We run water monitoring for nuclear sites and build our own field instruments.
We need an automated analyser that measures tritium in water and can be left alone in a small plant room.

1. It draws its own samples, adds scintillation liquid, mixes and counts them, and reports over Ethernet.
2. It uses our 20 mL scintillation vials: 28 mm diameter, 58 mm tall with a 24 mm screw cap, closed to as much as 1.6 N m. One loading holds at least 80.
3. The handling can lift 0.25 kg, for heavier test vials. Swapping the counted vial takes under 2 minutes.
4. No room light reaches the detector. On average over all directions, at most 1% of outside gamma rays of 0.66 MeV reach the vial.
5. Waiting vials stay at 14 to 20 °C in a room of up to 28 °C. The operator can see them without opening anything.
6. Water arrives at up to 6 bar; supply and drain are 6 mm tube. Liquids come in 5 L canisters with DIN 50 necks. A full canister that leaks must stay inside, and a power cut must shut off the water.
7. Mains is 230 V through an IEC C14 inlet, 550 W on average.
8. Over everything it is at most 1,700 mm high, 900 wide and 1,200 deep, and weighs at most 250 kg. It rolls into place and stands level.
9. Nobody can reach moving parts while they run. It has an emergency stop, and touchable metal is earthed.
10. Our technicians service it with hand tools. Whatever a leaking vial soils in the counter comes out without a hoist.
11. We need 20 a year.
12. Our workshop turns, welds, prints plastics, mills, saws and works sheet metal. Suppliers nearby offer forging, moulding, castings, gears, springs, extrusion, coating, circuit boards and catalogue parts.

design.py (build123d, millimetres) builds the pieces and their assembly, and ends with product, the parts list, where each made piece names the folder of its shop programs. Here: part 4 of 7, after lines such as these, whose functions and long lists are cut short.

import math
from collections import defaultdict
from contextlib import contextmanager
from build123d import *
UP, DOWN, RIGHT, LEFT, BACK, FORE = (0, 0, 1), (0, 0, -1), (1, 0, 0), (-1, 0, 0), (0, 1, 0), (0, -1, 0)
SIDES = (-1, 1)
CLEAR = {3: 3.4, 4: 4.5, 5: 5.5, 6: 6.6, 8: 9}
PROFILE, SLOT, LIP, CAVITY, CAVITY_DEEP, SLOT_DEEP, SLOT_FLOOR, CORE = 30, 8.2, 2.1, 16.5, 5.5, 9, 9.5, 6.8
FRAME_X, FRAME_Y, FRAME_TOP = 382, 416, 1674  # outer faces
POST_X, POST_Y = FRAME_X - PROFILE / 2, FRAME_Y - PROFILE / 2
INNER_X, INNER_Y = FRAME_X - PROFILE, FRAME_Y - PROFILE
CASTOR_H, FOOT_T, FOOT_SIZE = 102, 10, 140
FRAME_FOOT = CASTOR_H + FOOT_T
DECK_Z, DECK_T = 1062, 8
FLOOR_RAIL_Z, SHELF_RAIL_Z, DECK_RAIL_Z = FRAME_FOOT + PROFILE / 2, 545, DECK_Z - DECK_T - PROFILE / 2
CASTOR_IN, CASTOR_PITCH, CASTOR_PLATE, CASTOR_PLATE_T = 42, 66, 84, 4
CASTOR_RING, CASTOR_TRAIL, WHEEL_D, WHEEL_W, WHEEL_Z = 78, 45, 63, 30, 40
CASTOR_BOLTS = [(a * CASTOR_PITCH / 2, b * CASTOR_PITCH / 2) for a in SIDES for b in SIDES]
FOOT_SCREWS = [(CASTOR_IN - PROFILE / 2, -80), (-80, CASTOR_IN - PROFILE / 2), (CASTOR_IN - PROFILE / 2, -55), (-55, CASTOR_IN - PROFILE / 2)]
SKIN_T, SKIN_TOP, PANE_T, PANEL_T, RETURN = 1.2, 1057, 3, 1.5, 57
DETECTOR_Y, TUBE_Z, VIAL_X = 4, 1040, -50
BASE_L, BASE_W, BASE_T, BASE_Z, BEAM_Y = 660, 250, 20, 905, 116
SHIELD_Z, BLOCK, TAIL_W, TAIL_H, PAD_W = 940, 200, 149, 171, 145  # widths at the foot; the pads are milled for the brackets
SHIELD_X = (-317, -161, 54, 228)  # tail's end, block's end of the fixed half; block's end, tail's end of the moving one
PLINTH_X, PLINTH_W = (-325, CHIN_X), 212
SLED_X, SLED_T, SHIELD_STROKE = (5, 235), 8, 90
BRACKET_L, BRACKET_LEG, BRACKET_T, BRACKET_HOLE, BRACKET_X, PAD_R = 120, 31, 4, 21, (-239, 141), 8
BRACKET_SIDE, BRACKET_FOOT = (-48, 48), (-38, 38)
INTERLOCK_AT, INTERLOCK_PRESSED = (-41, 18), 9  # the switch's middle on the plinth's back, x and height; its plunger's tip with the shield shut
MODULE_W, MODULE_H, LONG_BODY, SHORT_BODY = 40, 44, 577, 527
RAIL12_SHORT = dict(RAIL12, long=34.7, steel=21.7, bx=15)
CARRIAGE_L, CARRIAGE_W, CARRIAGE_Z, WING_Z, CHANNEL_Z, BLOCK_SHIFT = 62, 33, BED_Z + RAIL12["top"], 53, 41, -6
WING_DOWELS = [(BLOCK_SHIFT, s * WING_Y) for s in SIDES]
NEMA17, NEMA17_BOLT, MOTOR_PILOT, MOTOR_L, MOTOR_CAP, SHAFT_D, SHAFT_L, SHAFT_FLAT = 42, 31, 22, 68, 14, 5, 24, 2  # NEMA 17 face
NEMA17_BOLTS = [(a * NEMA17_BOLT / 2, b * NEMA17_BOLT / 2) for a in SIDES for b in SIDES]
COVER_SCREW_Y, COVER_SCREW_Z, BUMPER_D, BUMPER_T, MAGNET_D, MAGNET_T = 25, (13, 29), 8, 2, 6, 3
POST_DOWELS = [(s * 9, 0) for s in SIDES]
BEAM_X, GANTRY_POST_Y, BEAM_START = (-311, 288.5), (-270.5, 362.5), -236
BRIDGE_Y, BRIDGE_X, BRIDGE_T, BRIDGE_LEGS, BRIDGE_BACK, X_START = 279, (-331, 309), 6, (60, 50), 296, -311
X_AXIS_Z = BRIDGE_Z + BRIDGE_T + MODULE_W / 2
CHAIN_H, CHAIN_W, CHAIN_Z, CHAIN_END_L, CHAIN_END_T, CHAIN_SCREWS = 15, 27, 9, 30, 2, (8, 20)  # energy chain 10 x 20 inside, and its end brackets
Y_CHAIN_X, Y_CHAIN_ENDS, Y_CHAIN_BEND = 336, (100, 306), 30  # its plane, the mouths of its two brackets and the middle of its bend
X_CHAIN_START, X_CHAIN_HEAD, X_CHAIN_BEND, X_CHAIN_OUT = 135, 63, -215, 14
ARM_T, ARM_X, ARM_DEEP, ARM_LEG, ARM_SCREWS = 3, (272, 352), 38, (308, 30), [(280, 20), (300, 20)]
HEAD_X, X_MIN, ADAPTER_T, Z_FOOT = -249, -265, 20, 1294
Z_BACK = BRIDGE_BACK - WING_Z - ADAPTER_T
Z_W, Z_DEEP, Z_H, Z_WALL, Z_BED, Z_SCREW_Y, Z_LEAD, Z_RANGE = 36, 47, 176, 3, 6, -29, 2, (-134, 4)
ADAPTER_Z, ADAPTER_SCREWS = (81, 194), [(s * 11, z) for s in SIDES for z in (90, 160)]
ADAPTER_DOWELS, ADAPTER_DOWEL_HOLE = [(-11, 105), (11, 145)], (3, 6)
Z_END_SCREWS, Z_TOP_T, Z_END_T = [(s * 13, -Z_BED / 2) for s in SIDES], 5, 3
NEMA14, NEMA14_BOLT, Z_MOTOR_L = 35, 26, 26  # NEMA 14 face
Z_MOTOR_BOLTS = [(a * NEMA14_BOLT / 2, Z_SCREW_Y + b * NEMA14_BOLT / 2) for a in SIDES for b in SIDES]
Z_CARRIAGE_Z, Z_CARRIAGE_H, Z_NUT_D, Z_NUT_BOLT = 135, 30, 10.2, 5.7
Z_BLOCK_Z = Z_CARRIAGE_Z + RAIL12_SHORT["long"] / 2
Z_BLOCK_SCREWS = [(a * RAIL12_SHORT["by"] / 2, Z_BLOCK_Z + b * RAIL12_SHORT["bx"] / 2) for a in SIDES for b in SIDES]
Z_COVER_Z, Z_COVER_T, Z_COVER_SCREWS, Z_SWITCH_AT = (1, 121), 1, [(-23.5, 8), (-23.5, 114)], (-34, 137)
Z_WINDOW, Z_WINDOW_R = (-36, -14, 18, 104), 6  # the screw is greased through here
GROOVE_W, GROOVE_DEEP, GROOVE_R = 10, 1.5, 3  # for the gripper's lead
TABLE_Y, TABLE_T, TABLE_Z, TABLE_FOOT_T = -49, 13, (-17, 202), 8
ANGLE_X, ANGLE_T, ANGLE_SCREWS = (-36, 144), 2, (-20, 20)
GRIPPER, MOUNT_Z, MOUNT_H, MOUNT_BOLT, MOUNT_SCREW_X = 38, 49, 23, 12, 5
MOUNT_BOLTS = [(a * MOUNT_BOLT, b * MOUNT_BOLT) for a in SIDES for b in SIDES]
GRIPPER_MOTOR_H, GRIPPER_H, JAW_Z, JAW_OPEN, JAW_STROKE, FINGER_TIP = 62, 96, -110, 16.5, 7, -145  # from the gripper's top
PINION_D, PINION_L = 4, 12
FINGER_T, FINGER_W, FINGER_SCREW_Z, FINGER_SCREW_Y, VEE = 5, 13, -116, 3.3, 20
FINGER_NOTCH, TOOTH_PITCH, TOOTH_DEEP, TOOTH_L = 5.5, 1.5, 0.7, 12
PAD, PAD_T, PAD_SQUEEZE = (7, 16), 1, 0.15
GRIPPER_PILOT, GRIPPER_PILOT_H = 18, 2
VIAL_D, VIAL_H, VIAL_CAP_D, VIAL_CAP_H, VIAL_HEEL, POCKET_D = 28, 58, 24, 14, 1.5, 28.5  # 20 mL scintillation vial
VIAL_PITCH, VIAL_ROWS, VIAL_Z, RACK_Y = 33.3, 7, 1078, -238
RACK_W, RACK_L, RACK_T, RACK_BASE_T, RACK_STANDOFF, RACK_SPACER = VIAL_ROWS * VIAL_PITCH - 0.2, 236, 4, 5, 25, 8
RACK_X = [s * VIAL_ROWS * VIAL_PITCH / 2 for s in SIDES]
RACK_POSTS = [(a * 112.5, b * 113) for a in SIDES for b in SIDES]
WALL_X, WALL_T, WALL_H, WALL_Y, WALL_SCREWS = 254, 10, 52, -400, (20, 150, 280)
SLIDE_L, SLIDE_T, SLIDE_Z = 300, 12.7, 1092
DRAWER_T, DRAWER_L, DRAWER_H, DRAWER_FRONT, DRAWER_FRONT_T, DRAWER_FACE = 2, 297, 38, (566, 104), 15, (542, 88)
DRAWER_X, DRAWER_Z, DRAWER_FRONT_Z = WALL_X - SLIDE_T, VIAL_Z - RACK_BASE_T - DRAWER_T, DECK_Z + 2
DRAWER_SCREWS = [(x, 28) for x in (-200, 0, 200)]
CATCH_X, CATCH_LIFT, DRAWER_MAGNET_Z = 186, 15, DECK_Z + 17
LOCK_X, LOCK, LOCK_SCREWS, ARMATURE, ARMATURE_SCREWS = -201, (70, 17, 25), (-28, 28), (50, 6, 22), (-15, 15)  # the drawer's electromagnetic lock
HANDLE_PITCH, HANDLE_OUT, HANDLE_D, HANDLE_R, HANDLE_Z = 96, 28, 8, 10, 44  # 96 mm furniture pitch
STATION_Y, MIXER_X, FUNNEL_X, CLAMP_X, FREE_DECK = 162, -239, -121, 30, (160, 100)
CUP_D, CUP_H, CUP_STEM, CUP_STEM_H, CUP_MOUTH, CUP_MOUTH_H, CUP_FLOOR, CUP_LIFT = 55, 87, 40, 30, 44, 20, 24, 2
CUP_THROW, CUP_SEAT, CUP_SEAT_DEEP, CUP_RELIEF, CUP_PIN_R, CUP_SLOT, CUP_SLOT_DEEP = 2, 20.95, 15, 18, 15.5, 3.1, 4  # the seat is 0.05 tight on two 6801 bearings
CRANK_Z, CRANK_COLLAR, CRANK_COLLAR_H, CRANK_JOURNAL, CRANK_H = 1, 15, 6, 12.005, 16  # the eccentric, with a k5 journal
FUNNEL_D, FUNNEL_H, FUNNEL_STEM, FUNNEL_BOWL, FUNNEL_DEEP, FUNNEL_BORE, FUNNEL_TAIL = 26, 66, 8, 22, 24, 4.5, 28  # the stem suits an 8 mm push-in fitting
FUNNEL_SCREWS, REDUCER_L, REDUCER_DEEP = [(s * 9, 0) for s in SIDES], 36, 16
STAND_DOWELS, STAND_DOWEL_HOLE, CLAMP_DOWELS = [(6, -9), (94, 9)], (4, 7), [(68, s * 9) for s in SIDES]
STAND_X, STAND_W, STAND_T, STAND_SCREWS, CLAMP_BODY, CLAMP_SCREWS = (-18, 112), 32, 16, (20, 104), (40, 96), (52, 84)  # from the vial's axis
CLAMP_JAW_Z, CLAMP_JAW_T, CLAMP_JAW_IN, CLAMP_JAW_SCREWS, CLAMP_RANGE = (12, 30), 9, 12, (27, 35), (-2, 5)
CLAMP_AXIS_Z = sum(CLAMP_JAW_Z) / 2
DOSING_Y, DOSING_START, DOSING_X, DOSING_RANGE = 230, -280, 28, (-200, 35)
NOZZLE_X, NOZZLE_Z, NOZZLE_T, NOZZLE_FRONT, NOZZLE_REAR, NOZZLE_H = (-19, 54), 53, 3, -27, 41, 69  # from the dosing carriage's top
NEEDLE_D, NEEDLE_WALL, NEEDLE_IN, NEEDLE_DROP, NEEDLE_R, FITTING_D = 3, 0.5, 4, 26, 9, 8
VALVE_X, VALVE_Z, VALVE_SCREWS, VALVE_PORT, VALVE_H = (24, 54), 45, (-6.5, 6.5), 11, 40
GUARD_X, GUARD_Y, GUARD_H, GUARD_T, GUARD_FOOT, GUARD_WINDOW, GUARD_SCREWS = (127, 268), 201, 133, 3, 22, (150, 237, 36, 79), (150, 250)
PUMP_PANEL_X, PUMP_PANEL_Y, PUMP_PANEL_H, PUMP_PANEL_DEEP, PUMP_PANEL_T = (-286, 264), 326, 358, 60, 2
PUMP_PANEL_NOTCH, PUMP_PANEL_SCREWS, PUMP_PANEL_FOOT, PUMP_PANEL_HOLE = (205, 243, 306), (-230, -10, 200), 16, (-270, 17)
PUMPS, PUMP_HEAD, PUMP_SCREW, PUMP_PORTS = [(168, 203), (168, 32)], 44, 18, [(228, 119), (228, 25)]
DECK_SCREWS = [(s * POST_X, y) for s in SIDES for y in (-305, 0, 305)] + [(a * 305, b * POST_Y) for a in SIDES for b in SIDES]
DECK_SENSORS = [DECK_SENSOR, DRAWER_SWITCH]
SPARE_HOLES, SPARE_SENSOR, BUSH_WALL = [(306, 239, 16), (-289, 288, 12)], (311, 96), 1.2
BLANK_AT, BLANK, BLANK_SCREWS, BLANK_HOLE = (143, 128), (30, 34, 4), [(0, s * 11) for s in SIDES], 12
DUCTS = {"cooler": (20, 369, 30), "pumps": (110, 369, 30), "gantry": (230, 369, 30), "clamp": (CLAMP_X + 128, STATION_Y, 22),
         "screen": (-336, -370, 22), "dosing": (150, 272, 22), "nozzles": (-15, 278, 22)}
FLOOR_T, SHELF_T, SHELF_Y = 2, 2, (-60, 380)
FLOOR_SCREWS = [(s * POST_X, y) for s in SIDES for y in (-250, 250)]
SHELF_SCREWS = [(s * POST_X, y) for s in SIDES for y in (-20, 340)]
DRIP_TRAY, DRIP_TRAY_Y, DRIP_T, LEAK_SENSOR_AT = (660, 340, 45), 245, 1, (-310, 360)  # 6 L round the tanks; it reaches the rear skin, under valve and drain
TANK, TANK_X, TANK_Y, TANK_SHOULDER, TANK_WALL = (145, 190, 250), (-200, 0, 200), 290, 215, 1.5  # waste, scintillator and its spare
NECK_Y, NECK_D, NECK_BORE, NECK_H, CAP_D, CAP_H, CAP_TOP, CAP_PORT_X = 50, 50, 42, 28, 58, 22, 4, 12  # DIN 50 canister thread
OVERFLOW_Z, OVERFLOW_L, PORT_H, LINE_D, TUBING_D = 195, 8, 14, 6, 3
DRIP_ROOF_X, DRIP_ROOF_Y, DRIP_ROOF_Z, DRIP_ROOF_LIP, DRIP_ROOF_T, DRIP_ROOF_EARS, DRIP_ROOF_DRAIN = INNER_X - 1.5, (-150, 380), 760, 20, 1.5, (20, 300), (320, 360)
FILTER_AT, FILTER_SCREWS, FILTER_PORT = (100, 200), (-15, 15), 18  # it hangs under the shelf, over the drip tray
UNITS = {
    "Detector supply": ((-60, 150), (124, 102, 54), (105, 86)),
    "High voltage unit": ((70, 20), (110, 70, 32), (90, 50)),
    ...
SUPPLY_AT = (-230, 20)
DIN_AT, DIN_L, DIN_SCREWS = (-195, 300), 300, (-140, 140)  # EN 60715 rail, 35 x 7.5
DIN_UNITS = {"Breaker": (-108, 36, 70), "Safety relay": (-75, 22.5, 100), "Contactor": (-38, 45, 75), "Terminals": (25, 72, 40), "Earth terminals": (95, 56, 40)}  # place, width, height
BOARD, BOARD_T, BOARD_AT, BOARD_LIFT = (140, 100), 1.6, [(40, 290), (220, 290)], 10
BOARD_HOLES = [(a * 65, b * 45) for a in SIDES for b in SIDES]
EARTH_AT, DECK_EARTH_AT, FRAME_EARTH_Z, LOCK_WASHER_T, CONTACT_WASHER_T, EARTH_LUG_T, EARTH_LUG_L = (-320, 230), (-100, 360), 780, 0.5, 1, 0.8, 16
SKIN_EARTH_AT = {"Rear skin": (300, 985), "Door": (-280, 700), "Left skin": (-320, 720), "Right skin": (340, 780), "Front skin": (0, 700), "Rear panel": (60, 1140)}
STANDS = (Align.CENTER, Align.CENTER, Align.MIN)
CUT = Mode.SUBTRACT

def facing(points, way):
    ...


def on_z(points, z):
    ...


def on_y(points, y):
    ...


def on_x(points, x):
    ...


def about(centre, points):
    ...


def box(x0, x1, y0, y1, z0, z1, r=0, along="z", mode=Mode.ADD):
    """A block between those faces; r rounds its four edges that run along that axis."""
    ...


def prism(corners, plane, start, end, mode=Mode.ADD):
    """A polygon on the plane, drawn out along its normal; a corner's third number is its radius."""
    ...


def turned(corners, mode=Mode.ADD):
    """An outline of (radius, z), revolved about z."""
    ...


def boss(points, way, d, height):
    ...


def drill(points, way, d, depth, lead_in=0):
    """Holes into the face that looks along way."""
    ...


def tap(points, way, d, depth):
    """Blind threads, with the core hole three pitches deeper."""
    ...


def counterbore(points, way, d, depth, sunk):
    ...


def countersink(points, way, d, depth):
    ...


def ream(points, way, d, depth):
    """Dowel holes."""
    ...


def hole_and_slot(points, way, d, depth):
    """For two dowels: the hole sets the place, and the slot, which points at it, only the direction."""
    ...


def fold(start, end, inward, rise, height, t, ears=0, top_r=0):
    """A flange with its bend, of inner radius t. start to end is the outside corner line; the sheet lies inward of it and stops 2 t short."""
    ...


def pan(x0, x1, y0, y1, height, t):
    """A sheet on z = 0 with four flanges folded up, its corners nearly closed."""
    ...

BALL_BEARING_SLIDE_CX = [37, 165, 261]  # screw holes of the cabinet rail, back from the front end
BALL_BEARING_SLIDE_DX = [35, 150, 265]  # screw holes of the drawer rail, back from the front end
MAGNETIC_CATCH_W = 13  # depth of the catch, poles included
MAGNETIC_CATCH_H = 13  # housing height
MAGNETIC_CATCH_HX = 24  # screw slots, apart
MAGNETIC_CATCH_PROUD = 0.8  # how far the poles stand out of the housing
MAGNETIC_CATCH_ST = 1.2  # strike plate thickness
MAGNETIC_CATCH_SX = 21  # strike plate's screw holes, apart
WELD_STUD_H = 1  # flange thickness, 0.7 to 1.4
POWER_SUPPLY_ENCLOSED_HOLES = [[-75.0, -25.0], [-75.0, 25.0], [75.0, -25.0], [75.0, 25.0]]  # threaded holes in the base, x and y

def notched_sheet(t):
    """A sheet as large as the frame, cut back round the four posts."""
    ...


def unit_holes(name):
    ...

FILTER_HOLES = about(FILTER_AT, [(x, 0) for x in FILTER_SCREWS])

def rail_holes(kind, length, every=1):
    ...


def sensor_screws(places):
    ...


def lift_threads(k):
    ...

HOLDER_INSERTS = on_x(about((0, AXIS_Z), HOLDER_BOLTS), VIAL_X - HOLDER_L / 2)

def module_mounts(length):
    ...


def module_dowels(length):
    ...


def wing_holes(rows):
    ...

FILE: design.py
def make_chain_arm():
    """Reaches from the bridge's back out over the tray, with the moving end of the Y chain."""
    t, (x0, x1), (leg_end, leg_h) = ARM_T, ARM_X, ARM_LEG
    with BuildPart() as arm:
        prism([(x0, 2 * t), (leg_end, 2 * t), (leg_end, 3 * t), (leg_end + t, 3 * t), (leg_end + t, 0), (x1, 0, 3), (x1, ARM_DEEP, 3), (x0, ARM_DEEP, 3)], Plane.XY, 0, t)
        fold((x0, 0, 0), (leg_end, 0, 0), BACK, UP, leg_h, t, top_r=3)
        drill(on_y(ARM_SCREWS, 0), FORE, CLEAR[4], t)
        drill([(Y_CHAIN_X, Y_CHAIN_ENDS[1] - BRIDGE_BACK - BRIDGE_T + y, t) for y in CHAIN_SCREWS], UP, CLEAR[3], t)
    return arm.part


ADAPTER_BOLTS = [(x, X_AXIS_Z - Z_FOOT + z) for x, z in wing_holes((0, 2))]
ADAPTER_PINS = [(x, X_AXIS_Z - Z_FOOT + z) for x, z in WING_DOWELS]


def make_adapter():
    with BuildPart() as adapter:
        box(-CARRIAGE_L / 2, CARRIAGE_L / 2, 0, ADAPTER_T, *ADAPTER_Z)
        counterbore(on_y(ADAPTER_BOLTS, 0), FORE, 3, ADAPTER_T, 6)
        counterbore(on_y(ADAPTER_SCREWS, ADAPTER_T), BACK, 4, ADAPTER_T, 5.5)
        tap([(x, ADAPTER_T / 2, ADAPTER_Z[1]) for x in ANGLE_SCREWS], UP, 3, 8)
        ream(on_y(ADAPTER_PINS, ADAPTER_T), BACK, 3, 6)
        hole_and_slot(on_y(ADAPTER_DOWELS, 0), FORE, *ADAPTER_DOWEL_HOLE)
    return adapter.part


X_CHAIN_Y = BRIDGE_BACK - X_CHAIN_OUT


def make_cable_angle():
    t, (x0, x1), y = ANGLE_T, ANGLE_X, X_CHAIN_Y - Z_BACK
    tab = (X_CHAIN_HEAD - 3, X_CHAIN_HEAD + CHAIN_END_L + 3)  # carries the moving end of the X chain
    with BuildPart() as angle:
        box(x0, x1, 1, ADAPTER_T, 0, t)
        prism([(tab[0], 1), (tab[1], 1), (tab[1], y + CHAIN_W / 2, 3), (tab[0], y + CHAIN_W / 2, 3)], Plane.XY, 0, t)
        for start, end in ((x0, tab[0] - 2 * t), (tab[1] + 2 * t, x1)):
            fold((start, ADAPTER_T + 2 * t, t), (end, ADAPTER_T + 2 * t, t), FORE, DOWN, 20, t)
        drill([(x, ADAPTER_T / 2, t) for x in ANGLE_SCREWS] + [(X_CHAIN_HEAD + x, y, t) for x in CHAIN_SCREWS], UP, CLEAR[3], t)
    return angle.part


Z_RAIL_L = Z_H - 2
Z_RAIL_SCREWS = [(0, Z_H / 2 + z) for z in rail_holes(RAIL12_SHORT, Z_RAIL_L, every=2)]


def make_z_body():
    x = Z_W / 2
    with BuildPart() as body:
        box(-x, x, -Z_DEEP, 0, 0, Z_H)
        box(Z_WALL - x, x - Z_WALL, -Z_DEEP, -Z_BED, 0, Z_H, mode=CUT)
        box(x - Z_WALL, x, *Z_WINDOW, Z_WINDOW_R, "x", CUT)
        drill(on_y(Z_RAIL_SCREWS, 0), BACK, 3, Z_BED)
        drill(on_y(ADAPTER_SCREWS, 0), BACK, 4, Z_BED)
        ream(on_y(ADAPTER_DOWELS, 0), BACK, 3, Z_BED)
        drill(on_x(Z_COVER_SCREWS, x), RIGHT, 3, Z_WALL)
        drill(on_x([Z_SWITCH_AT], -x), LEFT, 3, Z_WALL)
        tap(on_z(Z_END_SCREWS, Z_H), UP, 3, 8)
        tap(on_z(Z_END_SCREWS, 0), DOWN, 3, 8)
    return body.part


def make_z_cover():
    with BuildPart() as cover:
        box(0, Z_COVER_T, 1 - Z_DEEP, -1, *Z_COVER_Z, 1, "x")
        drill(on_x(Z_COVER_SCREWS, Z_COVER_T), RIGHT, CLEAR[3], Z_COVER_T)
    return cover.part


def make_z_top():
    with BuildPart() as top:
        box(-Z_W / 2, Z_W / 2, -Z_DEEP, 0, 0, Z_TOP_T, 1)
        drill([(0, Z_SCREW_Y, Z_TOP_T)], UP, MOTOR_PILOT + 0.3, Z_TOP_T)  # NEMA 14 pilot
        countersink(on_z(Z_MOTOR_BOLTS, 0), DOWN, 3, Z_TOP_T)
        drill(on_z(Z_END_SCREWS, Z_TOP_T), UP, CLEAR[3], Z_TOP_T)
    return top.part


def make_z_end():
    with BuildPart() as end:
        box(-Z_W / 2, Z_W / 2, -Z_DEEP, 0, -Z_END_T, 0, 1)
        drill(on_z(Z_END_SCREWS, 0), UP, CLEAR[3], Z_END_T)
    return end.part


def make_z_motor():
    with BuildPart() as motor:
        box(-NEMA14 / 2, NEMA14 / 2, Z_SCREW_Y - NEMA14 / 2, Z_SCREW_Y + NEMA14 / 2, 0, Z_MOTOR_L)
        chamfer(motor.edges().filter_by(Axis.Z), 2)
        box(-9, 9, Z_SCREW_Y, 0, 0, Z_MOTOR_L)  # sockets of motor and encoder
        boss([(s * 4.5, -5.5, Z_MOTOR_L) for s in SIDES], UP, 8, 5)
        boss([(0, Z_SCREW_Y, 0)], DOWN, MOTOR_PILOT, 2)
        drill([(0, Z_SCREW_Y, -2)], DOWN, 8.1, 22)
        drill(on_z(Z_MOTOR_BOLTS, 0), DOWN, 3, 4.5)
    return motor.part


def make_z_screw():
    with BuildPart() as screw:
        turned([(0, 20), (4, 20), (4, 4 - Z_H), (3.2, 3.2 - Z_H), (0, 3.2 - Z_H)])
    return screw.part


Z_NUT_BOLTS = [(s * Z_NUT_BOLT, -Z_NUT_BOLT) for s in SIDES]


def make_z_nut():
    with BuildPart() as nut:
        turned([(4, -11.5), (Z_NUT_D / 2, -11.5), (Z_NUT_D / 2, 0), (11, 0), (11, 3.5), (4, 3.5)])
        box(-11, 11, 9, 11, 0, 3.5, mode=CUT)
        drill(on_z(Z_NUT_BOLTS, 3.5), UP, CLEAR[3], 3.5)
    return nut.part


def make_z_carriage():
    back, top = -Z_BED - RAIL12_SHORT["top"], Z_CARRIAGE_Z + Z_CARRIAGE_H
    with BuildPart() as carriage:
        box(-14, 14, TABLE_Y, back, Z_CARRIAGE_Z, top)
        drill([(0, Z_SCREW_Y, top)], UP, Z_NUT_D + 0.1, Z_CARRIAGE_H)
        tap(on_z(about((0, Z_SCREW_Y), Z_NUT_BOLTS), top), UP, 3, 6)
        drill(on_y(Z_BLOCK_SCREWS, TABLE_Y), FORE, CLEAR[3], back - TABLE_Y)
        ream(on_y(TABLE_DOWELS, TABLE_Y), FORE, 3, 6)
        drill([(-14, Z_SWITCH_AT[0], Z_BLOCK_Z)], LEFT, MAGNET_D + 0.1, MAGNET_T)
    return carriage.part


TABLE_FRONT = TABLE_Y - TABLE_T
MOUNT_SCREWS = [(s * MOUNT_SCREW_X, MOUNT_Z + MOUNT_H / 2) for s in SIDES]
MOUNT_DOWELS = [(s * 7, MOUNT_Z + MOUNT_H / 2 + s * 7.5) for s in SIDES]
TABLE_DOWELS = [(0, Z_BLOCK_Z + dz) for dz in (-12, 8)]
TABLE_FOOT_SCREWS = [(s * 12, TABLE_Z[0] + TABLE_FOOT_T / 2) for s in SIDES]


def make_z_table():
    with BuildPart() as table:
        box(-Z_W / 2, Z_W / 2, TABLE_FRONT, TABLE_Y, *TABLE_Z)
        box(-GROOVE_W / 2, GROOVE_W / 2, TABLE_FRONT, TABLE_FRONT + GROOVE_DEEP, MOUNT_Z + MOUNT_H, TABLE_Z[1] + 10, GROOVE_R, "y", CUT)
        counterbore(on_y(Z_BLOCK_SCREWS, TABLE_FRONT), FORE, 3, TABLE_T, 6)
        counterbore(on_y(TABLE_FOOT_SCREWS, TABLE_FRONT), FORE, 3, TABLE_T, 4)
        counterbore(on_y(MOUNT_SCREWS, TABLE_Y), BACK, 4, TABLE_T, 5)
        ream(on_y(MOUNT_DOWELS, TABLE_FRONT), FORE, 3, 6)
        ream(on_y(TABLE_DOWELS, TABLE_Y), BACK, 3, 6)
    return table.part


def make_table_foot():
    with BuildPart() as foot:
        prism([(-Z_W / 2, 0), (Z_W / 2, 0), (Z_W / 2, 40, 3), (-Z_W / 2, 40, 3)], Plane.XY, 0, TABLE_FOOT_T)
        tap([(x, 0, TABLE_FOOT_T / 2) for x, _ in TABLE_FOOT_SCREWS], FORE, 3, 9)
    return foot.part


def make_gripper_mount():
    half = GRIPPER / 2
    with BuildPart() as mount:
        prism([(-half, -half, 6), (half, -half, 6), (half, half), (-half, half)], Plane.XY, 0, MOUNT_H)
        counterbore(on_z(MOUNT_BOLTS, MOUNT_H), UP, 3, MOUNT_H, 3)
        drill([(0, 0, MOUNT_H)], UP, 9, MOUNT_H)
        tap([(x, half, MOUNT_H / 2) for x, _ in MOUNT_SCREWS], BACK, 4, 10)
        ream([(x, half, z - MOUNT_Z) for x, z in MOUNT_DOWELS], BACK, 3, 6)
        drill([(0, 0, 0)], DOWN, GRIPPER_PILOT + 0.02, GRIPPER_PILOT_H + 0.5, lead_in=0.4)
        tap([(half, s * 5, MOUNT_H - 6) for s in SIDES], RIGHT, 3, 5)
    return mount.part


def make_gripper_motor():
    half = GRIPPER / 2
    with BuildPart() as motor:
        box(-half, half, -half, half, -GRIPPER_MOTOR_H, 0, 5)
        drill(on_z(MOUNT_BOLTS, 0), UP, 3, 7)
        boss([(0, 0, 0)], UP, GRIPPER_PILOT, GRIPPER_PILOT_H)
    return motor.part


def make_gripper_gearcase():
    half = GRIPPER / 2
    with BuildPart() as case:
        box(-half, half, -half, half, -GRIPPER_H, -GRIPPER_MOTOR_H, 5)
        drill([(0, 0, -GRIPPER_H)], DOWN, 24.1, 20)
        for way in (FORE, RIGHT):  # the sunk screws of its covers
            drill([Vector(way) * half + Vector(0, 0, z) for z in (-GRIPPER_MOTOR_H - 8, 8 - GRIPPER_H)], way, 4, 0.8)
    return case.part


def make_gripper_rotor():
    with BuildPart() as rotor:
        turned([(0, 20 - GRIPPER_H), (12, 20 - GRIPPER_H), (12, -GRIPPER_H - 0.5), (16, -GRIPPER_H - 0.5), (16, -GRIPPER_H - 5), (0, -GRIPPER_H - 5)])
        box(-20, 20, -9, 9, JAW_Z, -GRIPPER_H - 4, 2)
        box(-20, 20, -6.1, 6.1, JAW_Z + 2, JAW_Z + 7.1, mode=CUT)
        box(-20, 20, -3.1, 3.1, JAW_Z, JAW_Z + 2, mode=CUT)
        drill([(0, 0, JAW_Z + 2)], DOWN, PINION_D + 0.1, PINION_L + 0.1)
    return rotor.part


def make_pinion():
    """Between the two racks of a gripper; its teeth aren't drawn."""
    with BuildPart() as pinion:
        Cylinder(PINION_D / 2, PINION_L, align=STANDS)
    return pinion.part


def make_gripper_jaw():
    """Its rack runs in the rotor beside the other jaw's."""
    with BuildPart() as jaw:
        box(-4, 18, PINION_D / 2 + 0.05, 6.05, JAW_Z + 2.05, JAW_Z + 7.05)
        box(9, JAW_OPEN, PINION_D / 2 + 0.05, 3, JAW_Z, JAW_Z + 3)
        box(9, JAW_OPEN, -3, 3, JAW_Z - 1, JAW_Z + 1.5)
        box(9, JAW_OPEN, -7, 7, JAW_Z - 11, JAW_Z - 0.3)
        drill([(JAW_OPEN, s * FINGER_SCREW_Y, FINGER_SCREW_Z) for s in SIDES], RIGHT, 3, 7)
    return jaw.part


FINGER_APEX = FINGER_NOTCH * math.tan(math.radians(VEE))


def finger_grooves():
    """The roots of the grooves in the vee; the middle tooth of each flank meets the cap."""
    touch = VIAL_CAP_D / 2 * math.sin(math.radians(VEE))
    across = [s * (touch + k * TOOTH_PITCH) for s in SIDES for k in (-1.5, -0.5, 0.5)]
    return [(FINGER_APEX - abs(y) * math.tan(math.radians(VEE)) + TOOTH_DEEP, y) for y in across]


def make_finger():
    """Hardened to 45 HRC, for the root bends to some 250 MPa at every grip. Its teeth catch the ribs of the cap."""
    half, notch = FINGER_W / 2, FINGER_NOTCH
    with BuildPart() as finger:
        box(0, FINGER_T, -half, half, FINGER_TIP, JAW_Z - 1)
        prism([(0, -notch), (FINGER_APEX, 0, 4), (0, notch)], Plane.XY, FINGER_TIP, FINGER_TIP + VIAL_CAP_H, CUT)
        for x, y in finger_grooves():
            with BuildSketch(Plane.YZ.offset(x - TOOTH_PITCH)) as groove:
                with Locations((y, FINGER_TIP)):
                    SlotCenterToCenter(2 * TOOTH_L, 2 * TOOTH_PITCH, rotation=90)
            extrude(groove.sketch, amount=TOOTH_PITCH - 0.03, taper=45, mode=CUT)
        drill([(FINGER_T, s * FINGER_SCREW_Y, FINGER_SCREW_Z) for s in SIDES], RIGHT, CLEAR[3], FINGER_T)
    return finger.part


def make_grip_pad():
    """Rubber, one on each flank of a clamp jaw's vee."""
    with BuildPart() as pad:
        box(-PAD[0] / 2, PAD[0] / 2, -PAD[1] / 2, PAD[1] / 2, 0, PAD_T, 0.5)
    return pad.part


def vee_apex(d):
    """From the axis of what is gripped, with the pads squeezed."""
    return (d / 2 + PAD_T - PAD_SQUEEZE) / math.cos(math.radians(VEE))


# ---------------------------------------------------------------- deck and stations
DOSING_MOUNTS = [(DOSING_START + x, DOSING_Y + y) for x, y in module_mounts(SHORT_BODY)]
WALL_FEET = [(s * (WALL_X + WALL_T / 2), WALL_Y + y) for s in SIDES for y in WALL_SCREWS]
GANTRY_FEET = [(x, y) for x in BEAM_X for y in GANTRY_POST_Y]
GUARD_FEET = [(x, GUARD_Y - GUARD_FOOT + 7) for x in GUARD_SCREWS]
PUMP_PANEL_FEET = [(x, PUMP_PANEL_Y + PUMP_PANEL_FOOT) for x in PUMP_PANEL_SCREWS]
STAND_FEET = [(CLAMP_X + x, STATION_Y) for x in STAND_SCREWS]
MIXER_AT, FUNNEL_AT = (MIXER_X - CUP_THROW, STATION_Y), (FUNNEL_X, STATION_Y)
CUP_PIN_AT = (MIXER_AT[0] - CUP_PIN_R, STATION_Y)
DECK_DOWELS = [p for at in GANTRY_FEET for p in about(at, POST_DOWELS)] + about((DOSING_START, DOSING_Y), module_dowels(SHORT_BODY)) + about((CLAMP_X, STATION_Y), STAND_DOWELS)
DRAWER_Y = DRAWER_FRONT_T - FRAME_Y
CATCH_Y = DRAWER_Y + DRAWER_L + MAGNETIC_CATCH_ST
CATCH_SCREWS = [(s * MAGNETIC_CATCH_HX / 2, (MAGNETIC_CATCH_W + MAGNETIC_CATCH_PROUD) / 2) for s in SIDES]
CATCH_FEET = about((CATCH_X, CATCH_Y), CATCH_SCREWS)
STRIKE_SCREWS = [(CATCH_X + s * MAGNETIC_CATCH_SX / 2, DECK_Z + CATCH_LIFT + MAGNETIC_CATCH_H / 2) for s in SIDES]
LOCK_Y, LOCK_Z = DRAWER_Y + DRAWER_L + ARMATURE[1], DECK_Z + CATCH_LIFT + LOCK[2] / 2
LOCK_FEET = [(LOCK_X + x, LOCK_Y + LOCK[1] / 2) for x in LOCK_SCREWS]
LOCK_LEAD_AT = (LOCK_X, LOCK_Y + LOCK[1] / 2)
ARMATURE_HOLES = [(LOCK_X + x, LOCK_Z) for x in ARMATURE_SCREWS]


def make_deck():
    t, y = DECK_T, DETECTOR_Y
    with BuildPart() as deck:
        notched_sheet(t)
        box(-322, 322, y - TAIL_W / 2 - 8, y + TAIL_W / 2 + 8, 0, t, 4, mode=CUT)
        box(SHIELD_X[1] - 5, SHIELD_X[2] + SHIELD_STROKE + 5, y - BLOCK / 2 - 5, y + BLOCK / 2 + 5, 0, t, 4, mode=CUT)
        countersink(on_z(DECK_SCREWS, t), UP, 6, t)
        countersink(on_z(about(MIXER_AT, NEMA17_BOLTS), t), UP, 3, t)
        for points, d in ((GANTRY_FEET, CLEAR[8]), (WALL_FEET, CLEAR[5]), (DOSING_MOUNTS, CLEAR[4]), ([MIXER_AT], MOTOR_PILOT + 0.4),
                          ([FUNNEL_AT], FUNNEL_STEM + 1), (about(FUNNEL_AT, FUNNEL_SCREWS) + LOCK_FEET, CLEAR[3])):
            drill(on_z(points, t), UP, d, t)
        for points, d in ((GUARD_FEET + PUMP_PANEL_FEET + about(BLANK_AT, BLANK_SCREWS) + [DECK_EARTH_AT], 4), (STAND_FEET, 5),
                          (sensor_screws(DECK_SENSORS + [SPARE_SENSOR]) + CATCH_FEET, 3)):  # tapped through
            drill(on_z(points, t), UP, d, t)
        for x, y, d in [*SPARE_HOLES, (*BLANK_AT, BLANK_HOLE), *DUCTS.values(), *[(*p, CLEAR[4]) for p in DECK_SENSORS + [LOCK_LEAD_AT]]]:
            drill([(x, y, t)], UP, d, t)
        ream(on_z(DECK_DOWELS, t), UP, 4, t)
        ream([(*CUP_PIN_AT, t)], UP, 3, t)
    return deck.part


def make_blanking_plate():
    """Covers a spare lead-through in the deck."""
    w, length, t = BLANK
    with BuildPart() as plate:
        box(-w / 2, w / 2, -length / 2, length / 2, 0, t, 3)
        countersink(on_z(BLANK_SCREWS, t), UP, 4, t)
    return plate.part


def cup_outline():
    r, stem, mouth, pocket = CUP_D / 2, CUP_STEM / 2, CUP_MOUTH / 2, POCKET_D / 2
    seat = CUP_SEAT / 2
    return [(0, CUP_SEAT_DEEP + 1), (CUP_RELIEF / 2, CUP_SEAT_DEEP + 1), (CUP_RELIEF / 2, CUP_SEAT_DEEP), (seat, CUP_SEAT_DEEP), (seat, 0.5), (seat + 0.5, 0),
            (stem, 0), (stem, CUP_STEM_H), (r, CUP_STEM_H + r - stem), (r, CUP_H - 1), (r - 1, CUP_H), (mouth + 1, CUP_H), (mouth, CUP_H - 1),
            (mouth, CUP_H - CUP_MOUTH_H), (pocket + 2, CUP_H - CUP_MOUTH_H), (pocket, CUP_H - CUP_MOUTH_H - 2), (pocket, CUP_FLOOR), (0, CUP_FLOOR)]


CUP_SLOT_X = (-CUP_STEM / 2 - 4, CUP_THROW + 2 - CUP_PIN_R)


def make_mixer_cup():
    """It rides on the eccentric, and a pin in its slot keeps it from turning: the vial orbits, and the liquid whirls up its wall."""
    with BuildPart() as cup:
        turned(cup_outline())
        box(*CUP_SLOT_X, -CUP_SLOT / 2, CUP_SLOT / 2, 0, CUP_SLOT_DEEP, 1.5, mode=CUT)
    return cup.part


def eccentric_outline():
    collar, journal = CRANK_COLLAR / 2, CRANK_JOURNAL / 2
    return [(0, 0), (collar, 0), (collar, CRANK_COLLAR_H), (journal, CRANK_COLLAR_H), (journal, CRANK_H - 0.4), (journal - 0.4, CRANK_H), (0, CRANK_H)]


def make_eccentric():
    with BuildPart() as crank:
        turned(eccentric_outline())
        drill([(-CUP_THROW, 0, 0)], DOWN, SHAFT_D + 0.02, CRANK_H, lead_in=0.3)
        drill([(CRANK_COLLAR / 2, 0, CRANK_COLLAR_H / 2)], RIGHT, 3, CRANK_COLLAR / 2 + CUP_THROW - 1)
    return crank.part


def funnel_outline():
    """The bowl's floor is the point of a 118 degree drill."""
    r, stem, bowl, bore = FUNNEL_D / 2, FUNNEL_STEM / 2, FUNNEL_BOWL / 2, FUNNEL_BORE / 2
    floor = FUNNEL_H - FUNNEL_DEEP
    return [(bore, -FUNNEL_TAIL), (stem - 0.5, -FUNNEL_TAIL), (stem, 0.5 - FUNNEL_TAIL), (stem, 0), (r, 0), (r, FUNNEL_H), (bowl, FUNNEL_H),
            (bowl, floor), (bore, floor - (bowl - bore) / math.tan(math.radians(59)))]


def make_funnel():
    with BuildPart() as funnel:
        turned(funnel_outline())
        tap(on_z(FUNNEL_SCREWS, 0), DOWN, 3, 9)
    return funnel.part


def make_reducer():
    """Push-in fitting from the funnel's stem, whose end is on z = 0, to the 6 mm waste line."""
    stem, top, foot = FUNNEL_STEM / 2, REDUCER_DEEP, REDUCER_DEEP - REDUCER_L
    with BuildPart() as fitting:
        turned([(stem, top), (7, top), (7, -2), (6, -4), (6, foot), (3, foot), (3, -4), (2, -4), (2, 0), (stem, 0)])
    return fitting.part


def make_clamp_stand():
    with BuildPart() as stand:
        box(*STAND_X, -STAND_W / 2, STAND_W / 2, -STAND_T, 0, 3)
        counterbore([(x, 0, 0) for x in STAND_SCREWS], UP, 5, STAND_T, 7)
        counterbore([(x, 0, -STAND_T) for x in CLAMP_SCREWS], DOWN, 4, STAND_T, 6)
        hole_and_slot(on_z(STAND_DOWELS, -STAND_T), DOWN, *STAND_DOWEL_HOLE)
        ream(on_z(CLAMP_DOWELS, 0), UP, 3, 6)
    return stand.part


def make_clamp_body():
    x = CLAMP_BODY[0]
    with BuildPart() as body:
        box(*CLAMP_BODY, -16, 16, 0, 38, 3, "x")
        box(x + 2, x + 7.1, -16, 16, 14.9, 27.1, mode=CUT)
        box(x, x + 2, -16, 16, 17.9, 24.1, mode=CUT)
        drill([(x + 2, 0, CLAMP_AXIS_Z)], LEFT, PINION_D + 0.1, PINION_L + 0.1)
        drill([(p, 0, 0) for p in CLAMP_SCREWS], DOWN, 4, 8)
        ream(on_z(CLAMP_DOWELS, 0), DOWN, 3, 6)
    return body.part


def make_clamp_slider():
    """About the jaws' middle height."""
    x = CLAMP_BODY[0]
    with BuildPart() as slider:
        box(x + 2.05, x + 7.05, -9, CLAMP_JAW_IN, PINION_D / 2 + 0.05, 6.05)
        box(x, x + 3, 5, CLAMP_JAW_IN, PINION_D / 2 + 0.05, 3)
        box(x - 1, x + 1.5, 5, CLAMP_JAW_IN, -3, 3)
        box(x - 18, x - 0.3, 5, CLAMP_JAW_IN, -8, 8)
        drill([(p, CLAMP_JAW_IN, 0) for p in CLAMP_JAW_SCREWS], BACK, 3, 8)
    return slider.part


def make_clamp_jaw():
    apex, half = vee_apex(VIAL_D), (CLAMP_JAW_Z[1] - CLAMP_JAW_Z[0]) / 2
    notch, y0, y1 = (apex - CLAMP_JAW_IN) / math.tan(math.radians(VEE)), CLAMP_JAW_IN, CLAMP_JAW_IN + CLAMP_JAW_T
    with BuildPart() as jaw:
        prism([(-14, y0), (-notch, y0), (0, apex, 4), (notch, y0), (CLAMP_BODY[0] - 1, y0), (CLAMP_BODY[0] - 1, y1), (-14, y1, 3)], Plane.XY, -half, half)
        counterbore([(x, y1, 0) for x in CLAMP_JAW_SCREWS], BACK, 3, CLAMP_JAW_T, 3)
    return jaw.part


def make_nozzle_bracket():
    t, x0, x1 = NOZZLE_T, -CARRIAGE_L / 2, 72
    with BuildPart() as bracket:
        box(x0, x1, NOZZLE_FRONT + 2 * t, NOZZLE_REAR - 2 * t, 0, t)
        fold((x0, NOZZLE_FRONT, 0), (x1, NOZZLE_FRONT, 0), BACK, UP, NOZZLE_H, t)
        box(x0 - 22, x0, NOZZLE_FRONT, NOZZLE_FRONT + t, 26, NOZZLE_H)
        fold((10, NOZZLE_REAR, 0), (x1, NOZZLE_REAR, 0), FORE, UP, NOZZLE_H - 6, t)
        box(x0, 10, NOZZLE_REAR - 5 * t, NOZZLE_REAR, 0, t, mode=CUT)
        drill(on_z(wing_holes((0, 2)), t), UP, CLEAR[3], t)
        drill([(x, NOZZLE_FRONT, NOZZLE_Z) for x in NOZZLE_X], FORE, FITTING_D + 0.3, t)
        drill([(x, NOZZLE_REAR, VALVE_Z + z) for x in VALVE_X for z in VALVE_SCREWS], BACK, CLEAR[3], t)
    return bracket.part


NEEDLE_REACH = DOSING_Y + NOZZLE_FRONT - STATION_Y


def make_needle():
    """From inside its union, forward and down."""
    with BuildPart() as needle:
        with BuildLine(Plane.YZ):
            FilletPolyline((NEEDLE_IN, 0), (-NEEDLE_REACH, 0), (-NEEDLE_REACH, -NEEDLE_DROP), radius=NEEDLE_R)
        with BuildSketch(Plane.ZX.offset(NEEDLE_IN)):
            Circle(NEEDLE_D / 2)
            Circle(NEEDLE_D / 2 - NEEDLE_WALL, mode=CUT)
        sweep()
    return needle.part


def make_valve():
    with BuildPart() as valve:
        box(-10, 10, -10, 10, 0, 16, 1)
        box(-9, 9, -9, 9, 16, VALVE_H, 3)
        drill([(x, 0, 0) for x in VALVE_SCREWS], DOWN, 3, 6)
        drill([(10, 0, VALVE_PORT)], RIGHT, TUBING_D, 20)
    return valve.part


def make_guard():
    t, (x0, x1) = GUARD_T, GUARD_X
    with BuildPart() as guard:
        box(x0, x1, -GUARD_FOOT, -2 * t, 0, t)
        fold((x0, 0, 0), (x1, 0, 0), FORE, UP, GUARD_H, t, top_r=28)
        box(*GUARD_WINDOW[:2], -t, 0, *GUARD_WINDOW[2:], 3, "y", CUT)
        drill([(x, y - GUARD_Y, t) for x, y in GUARD_FEET], UP, CLEAR[4], t)
    return guard.part


def pump_screws(at):
    return about(at, [(s * PUMP_SCREW, s * PUMP_SCREW) for s in SIDES])


def make_pump_panel():
    t, (x0, x1), h, deep = PUMP_PANEL_T, PUMP_PANEL_X, PUMP_PANEL_H, PUMP_PANEL_DEEP
    r, (notch_x, notch_z0, notch_z1) = 2 * t, PUMP_PANEL_NOTCH
    with BuildPart() as panel:
        box(x0 + r, x1 - r, 0, t, r, h - r)
        box(notch_x, x1, 0, t, notch_z0, notch_z1, mode=CUT)  # clears the Y motor
        fold((x0 + r, 0, h), (x1 - r, 0, h), DOWN, BACK, deep, t, t - 0.3)
        fold((x0 + r, 0, 0), (x1 - r, 0, 0), UP, BACK, PUMP_PANEL_FOOT + 8, t)
        fold((x0, 0, r), (x0, 0, h - r), RIGHT, BACK, deep, t)
        fold((x1, 0, r), (x1, 0, notch_z0), LEFT, BACK, deep, t)
        fold((x1, 0, notch_z1), (x1, 0, h - r), LEFT, BACK, deep, t)
        drill(on_y(PUMP_PORTS, 0), FORE, 30, t)
        drill(on_y([PUMP_PANEL_HOLE], 0), FORE, CLEAR[4], t)
        for x, z in PUMPS:
            box(x - 15, x + 15, 0, t, z - 15, z + 15, 2, "y", CUT)
            drill(on_y(pump_screws((x, z)), 0), FORE, CLEAR[3], t)
        drill([(x, PUMP_PANEL_FOOT, t) for x in PUMP_PANEL_SCREWS], UP, CLEAR[4], t)
    return panel.part


def make_pump_head():
    half = PUMP_HEAD / 2
    with BuildPart() as head:
        box(-half, half, -half, half, 0, 12, 3)
        drill([(0, 0, 12)], UP, 12, 6)
        drill(on_z(pump_screws((0, 0)), 12), UP, CLEAR[3], 12)
        boss([(half, s * 9, 6) for s in SIDES], RIGHT, TUBING_D + 4, 7)  # push-in ports
        drill([(half + 7, s * 9, 6) for s in SIDES], RIGHT, TUBING_D, 10)
    return head.part


def make_pump_motor():
    with BuildPart() as motor:
        box(-14, 14, -14, 14, -46, 0, 3)
    return motor.part

# ---------------------------------------------------------------- drawer and racks
def make_drawer_wall():
    with BuildPart() as wall:
        box(-WALL_T / 2, WALL_T / 2, 0, SLIDE_L, 0, WALL_H)
        tap([(0, y, 0) for y in WALL_SCREWS], DOWN, 5, 14)
        drill([(WALL_T / 2, y, SLIDE_Z - DECK_Z) for y in BALL_BEARING_SLIDE_CX], RIGHT, 4, WALL_T)
    return wall.part


RACK_PINS = [p for x in RACK_X for p in about((x, RACK_Y), RACK_POSTS)]


def make_drawer_tray():
    with BuildPart() as tray:
        pan(-DRAWER_X, DRAWER_X, 0, DRAWER_L, DRAWER_H, DRAWER_T)
        drill([(x, y - DRAWER_Y, DRAWER_T) for x, y in RACK_PINS], UP, 6.2, DRAWER_T)  # the racks' screw heads drop in
        drill([(x, 0, z + DRAWER_FRONT_Z - DRAWER_Z) for x, z in DRAWER_SCREWS], FORE, CLEAR[4], DRAWER_T)
        drill([(x, DRAWER_L, z - DRAWER_Z) for x, z in STRIKE_SCREWS + ARMATURE_HOLES], BACK, CLEAR[3], DRAWER_T)
        for s in SIDES:
            drill([(s * DRAWER_X, y + WALL_Y - DRAWER_Y, SLIDE_Z - DRAWER_Z) for y in BALL_BEARING_SLIDE_DX], (s, 0, 0), CLEAR[4], DRAWER_T)
    return tray.part


def make_lock_magnet():
    """Its pole face is on y = 0."""
    length, deep, height = LOCK
    with BuildPart() as magnet:
        box(-length / 2, length / 2, 0, deep, -height / 2, height / 2, 1.5, "y")
        for s in SIDES:
            box(-ARMATURE[0] / 2, ARMATURE[0] / 2, 0, 0.5, s * 3, s * 7, mode=CUT)  # the potted coil lies between the poles
        drill([(x, deep / 2, -height / 2) for x in LOCK_SCREWS], DOWN, 3, 9)
    return magnet.part


def make_lock_armature():
    length, t, height = ARMATURE
    with BuildPart() as armature:
        box(-length / 2, length / 2, -t, 0, -height / 2, height / 2, 2, "y")
        drill([(x, -t, 0) for x in ARMATURE_SCREWS], FORE, 3, t)
    return armature.part


HANDLE_HOLES = [(s * HANDLE_PITCH / 2, HANDLE_Z) for s in SIDES]


def make_drawer_front():
    w, h = DRAWER_FRONT
    with BuildPart() as front:
        box(-w / 2, w / 2, 0, h, -DRAWER_FRONT_T, 0, 4)
        tap(on_z(DRAWER_SCREWS, -DRAWER_FRONT_T), DOWN, 4, 10)
        countersink(on_z(HANDLE_HOLES, -DRAWER_FRONT_T), DOWN, 4, DRAWER_FRONT_T)
    return front.part


def make_drawer_face():
    w, h = DRAWER_FACE
    with BuildPart() as face:
        box(-w / 2, w / 2, 0, h, 0, PANE_T, 4)
        drill(on_z(HANDLE_HOLES, PANE_T), UP, CLEAR[4], PANE_T)
    return face.part


def make_handle():
    half = HANDLE_PITCH / 2
    with BuildPart() as handle:
        with BuildLine(Plane.XZ):
            FilletPolyline((-half, 0), (-half, HANDLE_OUT), (half, HANDLE_OUT), (half, 0), radius=HANDLE_R)
        with BuildSketch():
            with Locations((-half, 0)):
                Circle(HANDLE_D / 2)
        sweep()
        tap([(s * half, 0, 0) for s in SIDES], DOWN, 4, 9)
    return handle.part


RACK_POCKETS = [((i - (VIAL_ROWS - 1) / 2) * VIAL_PITCH, (j - (VIAL_ROWS - 1) / 2) * VIAL_PITCH) for j in range(VIAL_ROWS) for i in range(VIAL_ROWS)]


def rack_sheet(t):
    box(-RACK_W / 2, RACK_W / 2, -RACK_L / 2, RACK_L / 2, 0, t, 3)
    drill(on_z(RACK_POSTS, t), UP, CLEAR[3], t)


def make_rack_plate():
    with BuildPart() as plate:
        rack_sheet(RACK_T)
        drill(on_z(RACK_POCKETS, RACK_T), UP, POCKET_D, RACK_T)
    return plate.part


def make_rack_base():
    with BuildPart() as base:
        rack_sheet(RACK_BASE_T)
    return base.part


def make_vial():  # one piece with its screw cap
    r, cap, neck = VIAL_D / 2, VIAL_CAP_D / 2, VIAL_H - VIAL_CAP_H
    with BuildPart() as vial:
        turned([(0, 0), (r - VIAL_HEEL, 0), (r, VIAL_HEEL), (r, neck - 3), (cap, neck), (cap, VIAL_H), (0, VIAL_H)])
    return vial.part


# ---------------------------------------------------------------- where each copy goes, in the order of assembly
PLACES, BODIES, JOINS, STEPS_OPEN = defaultdict(list), defaultdict(list), [], [[]]
SCREWS = {"Cap": "ISO4762", "Button": "ISO7380", "Sunk": "ISO10642", "Set": "ISO4026"}
HERE = Location()


def direction(at, way):
    return [round(v, 6) for v in (at * Pos(*way)).position - at.position]


def point(at, *p):
    return [round(v, 3) for v in (at * Pos(*p)).position]


def frame_at(origin, x_dir, z_dir):
    return Location(Plane(origin, x_dir=x_dir, z_dir=z_dir))


def copy(piece, place, body="frame"):
    PLACES[piece].append(place)
    BODIES[body].append(name := f"{piece}-{len(PLACES[piece])}")
    return name


def step(names, way, travel, at=HERE):
    STEPS_OPEN[-1].append({"put": names, "from": direction(at, way), "travel": travel})
    return names


def put(piece, places, way=UP, travel=60, at=HERE, body="frame"):
    places = places if isinstance(places, list) else [places]
    return step([copy(piece, at * place, body) for place in places], way, travel, at)


def put_unit(parts, place, way=UP, travel=60, at=HERE):
    """The parts of one bought unit, as (piece, body)."""
    return step([copy(piece, at * place, body) for piece, body in parts], way, travel, at)


def screw(kind, d, length, points, way, at=HERE, body="frame"):
    return put(f"{kind} screw M{d}x{length}", facing(points, way), way, length + 5, at, body)


def dowels(d, length, sunk, points, way, into, at=HERE, body="frame"):
    """Pressed that far into the face of a copy that looks along way."""
    join("press", into, put(f"Dowel {d}x{length}", facing([Vector(p) - Vector(way) * sunk for p in points], way), way, length + 5, at, body))


def dowel_and_diamond(d, length, sunk, points, way, into, at=HERE, body="frame"):
    """A close pair; the diamond pin is set with its lands across the line to the dowel, and bonded so that it can neither turn nor walk out."""
    dowel, diamond = (Vector(p) for p in points)
    dowels(d, length, sunk, [dowel], way, into, at, body)
    pin = put(f"Diamond pin {d}x{length}", frame_at(diamond - Vector(way) * sunk, dowel - diamond, way), way, length + 5, at, body)
    join("glue", into, pin)  # retaining compound in the shank's play, with activator on the aluminium


def by_path(*moves):
    """The last step's way out, in several straight moves."""
    STEPS_OPEN[-1][-1] = {"put": STEPS_OPEN[-1][-1]["put"], "path": [list(move) for move in moves]}


def join(how, one, others):
    JOINS.extend([one, other, how] for other in others)


def locked(fasteners, thread):
    join("glue", thread, fasteners)  # medium threadlocker, which a key undoes


def hammer_nuts(d, points, way, groove, at=HERE):
    """Each drops into the groove and turns a quarter; the points lie on the profile's face."""
    for p in points:
        place = frame_at(Vector(p) - Vector(way) * LIP, groove, way)
        put(f"Hammer nut M{d}", place, way, 15, at)
        STEPS_OPEN[-1][-1]["turn"] = {"at": point(at * place, 0, 0, 0), "axis": direction(at, way), "angle": 90}


@contextmanager
def group(name, way=UP, travel=100, at=HERE):
    """Built aside, then brought in as one."""
    STEPS_OPEN.append([])
    yield
    steps = STEPS_OPEN.pop()
    STEPS_OPEN[-1].append({"group": name, "steps": steps})
    step(["@" + name], way, travel, at)


def across(y, z):
    return frame_at((-INNER_X, y, z), BACK, RIGHT)


def along(x, z):
    return frame_at((x, -INNER_Y, z), LEFT, BACK)


def profile(piece, at):
    """A rail or beam with a joining screw in each core; the heads will lie in the neighbours' slots."""
    length = 2 * (INNER_Y if "Side" in piece else INNER_X)
    cores = [(0, s * PROFILE / 2) for s in SIDES] if "beam" in piece else [(0, 0)]
    put(piece, HERE, at=at)
    screw("Button", 8, 20, on_z(cores, -LIP), DOWN, at)
    screw("Button", 8, 20, on_z(cores, length + LIP), UP, at)


def slide_in(piece, at, way=UP, travel=None):
    with group(f"{piece.lower()} {len(PLACES[piece]) + 1}", way, travel or FRAME_TOP + 60 - at.position.Z):
        profile(piece, at)


def ring_of_rails(z):
    for s in SIDES:
        slide_in("Side rail", along(s * POST_X, z))
        slide_in("Cross rail", across(s * POST_Y, z))


def build_base():
    put("Post", [Pos(a * POST_X, b * POST_Y, FRAME_FOOT) for a in SIDES for b in SIDES])
    ring_of_rails(FLOOR_RAIL_Z)
    for a, b, turn in ((1, 1, 0), (-1, 1, 90), (-1, -1, 180), (1, -1, 270)):
        centre = Pos(a * (FRAME_X - CASTOR_IN), b * (FRAME_Y - CASTOR_IN))
        corner, castor = centre * Pos(0, 0, CASTOR_H) * Rot(0, 0, turn), centre * Rot(0, 0, 90 + 90 * b)
        hammer_nuts(6, on_z(FOOT_SCREWS[::2], FOOT_T), DOWN, BACK, corner)
        hammer_nuts(6, on_z(FOOT_SCREWS[1::2], FOOT_T), DOWN, RIGHT, corner)
        put("Foot plate", corner, DOWN, 30)
        screw("Sunk", 6, 16, on_z(FOOT_SCREWS, 0), DOWN, corner)
        wheel = castor * frame_at((0, -CASTOR_TRAIL, WHEEL_Z), BACK, RIGHT)
        step([copy("Castor body", castor), copy("Castor foot", castor), copy("Castor wheel", wheel, f"wheel {turn // 90 + 1}")], DOWN, 30)
        screw("Cap", 8, 12, on_z(CASTOR_BOLTS, -CASTOR_PLATE_T), DOWN, corner)

    floor = Pos(0, 0, FLOOR_RAIL_Z + PROFILE / 2)
    hammer_nuts(4, on_z(FLOOR_SCREWS, 0), UP, BACK, floor)
    put("Floor", floor, UP, FRAME_TOP)
    screw("Button", 4, 8, on_z(FLOOR_SCREWS, FLOOR_T), UP, floor)
    pan_at = floor * Pos(0, DRIP_TRAY_Y, FLOOR_T)
    with group("drip tray"):
        tray = put("Drip tray", pan_at)
        for s in SIDES:
            join("weld", tray[0], put("Drip tray end", frame_at((s * DRIP_TRAY[0] / 2, 0, 0), (0, s, 0), (s, 0, 0)), (s, 0, 0), 20, pan_at))
    join("rests", tray[0], ["Floor-1"])
    join("rests", put("Leak sensor", Pos(*LEAK_SENSOR_AT, FLOOR_T + DRIP_T), at=floor)[0], tray)
    for x, tank, cap in zip(TANK_X, ("Waste tank", "Tank", "Tank"), ("Waste cap", "Suction lance", "Tank cap")):
        at = floor * Pos(x, TANK_Y, FLOOR_T + DRIP_T)
        join("rests", put(tank, at)[0], tray)
        put(cap, Pos(0, NECK_Y, TANK_SHOULDER + NECK_H), UP, TANK[2], at)


SHELF, EARTHED = Pos(0, 0, SHELF_RAIL_Z + PROFILE / 2), {}


def earth_lug(what, at, body="frame", nut=True):
    """A ring terminal under a nut, or, on anodised metal, under a screw of its own and on a washer that bites through the coat."""
    washer, t = ("Lock washer", LOCK_WASHER_T) if nut else ("Contact washer", CONTACT_WASHER_T)
    top = t + EARTH_LUG_T
    put(washer, HERE, UP, 15, at, body)
    put("Earth lug", Pos(0, 0, t), UP, 15, at, body)
    put("Nut M4", Pos(0, 0, top), UP, 15, at, body) if nut else screw("Button", 4, 8, [(0, 0, top)], UP, at, body)
    EARTHED[what] = at * Pos(0, 0, t)


def earth_skin(piece, wall, inside=0, body="frame"):
    """The stud is welded on before the powder coat, and masked."""
    at = wall * frame_at((*SKIN_EARTH_AT[piece], inside), FORE, DOWN)
    join("weld", put("Earth stud", HERE, UP, 15, at, body)[0], [f"{piece}-1"])
    earth_lug(piece, at * Pos(0, 0, WELD_STUD_H), body)


def build_shelf():
    for s in SIDES:
        slide_in("Side rail", along(s * POST_X, SHELF_RAIL_Z))
    hammer_nuts(4, on_z(SHELF_SCREWS, 0), UP, BACK, SHELF)
    with group("electrics", UP, FRAME_TOP - SHELF_RAIL_Z + 30):
        put("Shelf", SHELF)
        for name, (centre, _, _) in UNITS.items():
            put(name, Pos(*centre, SHELF_T), at=SHELF)
            screw("Button", 4, 6, on_z(about(centre, unit_holes(name)), 0), DOWN, SHELF)
        put_unit([("Motor supply", "frame"), ("Supply cover", "frame")], Pos(*SUPPLY_AT, SHELF_T), at=SHELF)
        put("Lock washer", facing(on_z(about(SUPPLY_AT, POWER_SUPPLY_ENCLOSED_HOLES), 0), DOWN), DOWN, 15, SHELF)
        screw("Button", 4, 6, on_z(about(SUPPLY_AT, POWER_SUPPLY_ENCLOSED_HOLES), -LOCK_WASHER_T), DOWN, SHELF)
        din = SHELF * Pos(*DIN_AT, SHELF_T)
        rail = put("DIN rail", din)
        screw("Button", 4, 8, [(x, 0, 1) for x in DIN_SCREWS], UP, din)
        put("Nut M4", facing([(x, 0, -SHELF_T) for x in DIN_SCREWS], DOWN), DOWN, 10, din)
        for name, (x, _, _) in DIN_UNITS.items():
            join("clamp", put(name, Pos(x, 0, 0), RIGHT, DIN_L, din)[0], rail)
        screw("Button", 4, 10, [(*EARTH_AT, 0)], DOWN, SHELF)
        earth_lug("Shelf", SHELF * Pos(*EARTH_AT, SHELF_T))
        put("Inlet filter", Pos(*FILTER_AT) * Rot(180, 0, 0), DOWN, 30, SHELF)
        screw("Button", 4, 8, on_z(FILTER_HOLES, SHELF_T), UP, SHELF)
        for centre in BOARD_AT:
            holes = about(centre, BOARD_HOLES)
            put("Board standoff", [Pos(*p, SHELF_T) for p in holes], at=SHELF)
            screw("Button", 3, 6, on_z(holes, 0), DOWN, SHELF)
            put("Motion board", Pos(*centre, SHELF_T + BOARD_LIFT), at=SHELF)
            screw("Button", 3, 6, on_z(holes, SHELF_T + BOARD_LIFT + BOARD_T), UP, SHELF)
    screw("Button", 4, 8, on_z(SHELF_SCREWS, SHELF_T), UP, SHELF)


BASE, SHIELD, DRIP_ROOF = Pos(0, DETECTOR_Y, BASE_Z), Pos(0, DETECTOR_Y, SHIELD_Z), Pos(0, 0, DRIP_ROOF_Z)
INTERLOCK = BASE * frame_at((INTERLOCK_AT[0], PLINTH_W / 2, INTERLOCK_AT[1]), UP, BACK)


def brackets(x, body):
    for s in SIDES:
        at = SHIELD * Pos(x, s * PAD_W / 2, 0) * Rot(0, 0, 90 - 90 * s)
        put("Shield bracket", HERE, BACK, 30, at, body)
        screw("Cap", 6, 12, [(dx, BRACKET_HOLE, BRACKET_T) for dx in BRACKET_FOOT], UP, at, body)
        screw("Cap", 6, 16, [(dx, BRACKET_T, BRACKET_HOLE) for dx in BRACKET_SIDE], BACK, at, body)


def sensors(places, at, piece="Sensor"):
    put(piece, [Pos(*p) for p in places], at=at)
    screw("Cap", 3, 10, on_z(sensor_screws(places), 4), UP, at)


def shield_half(k, way, travel, body):
    which = ("Fixed", "Moving")[k]
    with group(f"{which.lower()} half", way, travel):
        case = put(f"{which} shield", SHIELD, body=body)
        inserts = [copy("Holder insert", SHIELD * place) for place in facing(HOLDER_INSERTS, RIGHT) if not k]
        casting = step([copy(f"{which} lead", SHIELD, body)] + inserts, (-SIDES[k], 0, 0), 350)
        STEPS_OPEN[-1].append({"put": [bed := copy(f"{which} bed", SHIELD, body)], "in_place": "poured"})
        join("glue", bed, case + casting[:1])
        put("Lift plug", facing(lift_threads(k), UP), UP, 20, SHIELD, body)
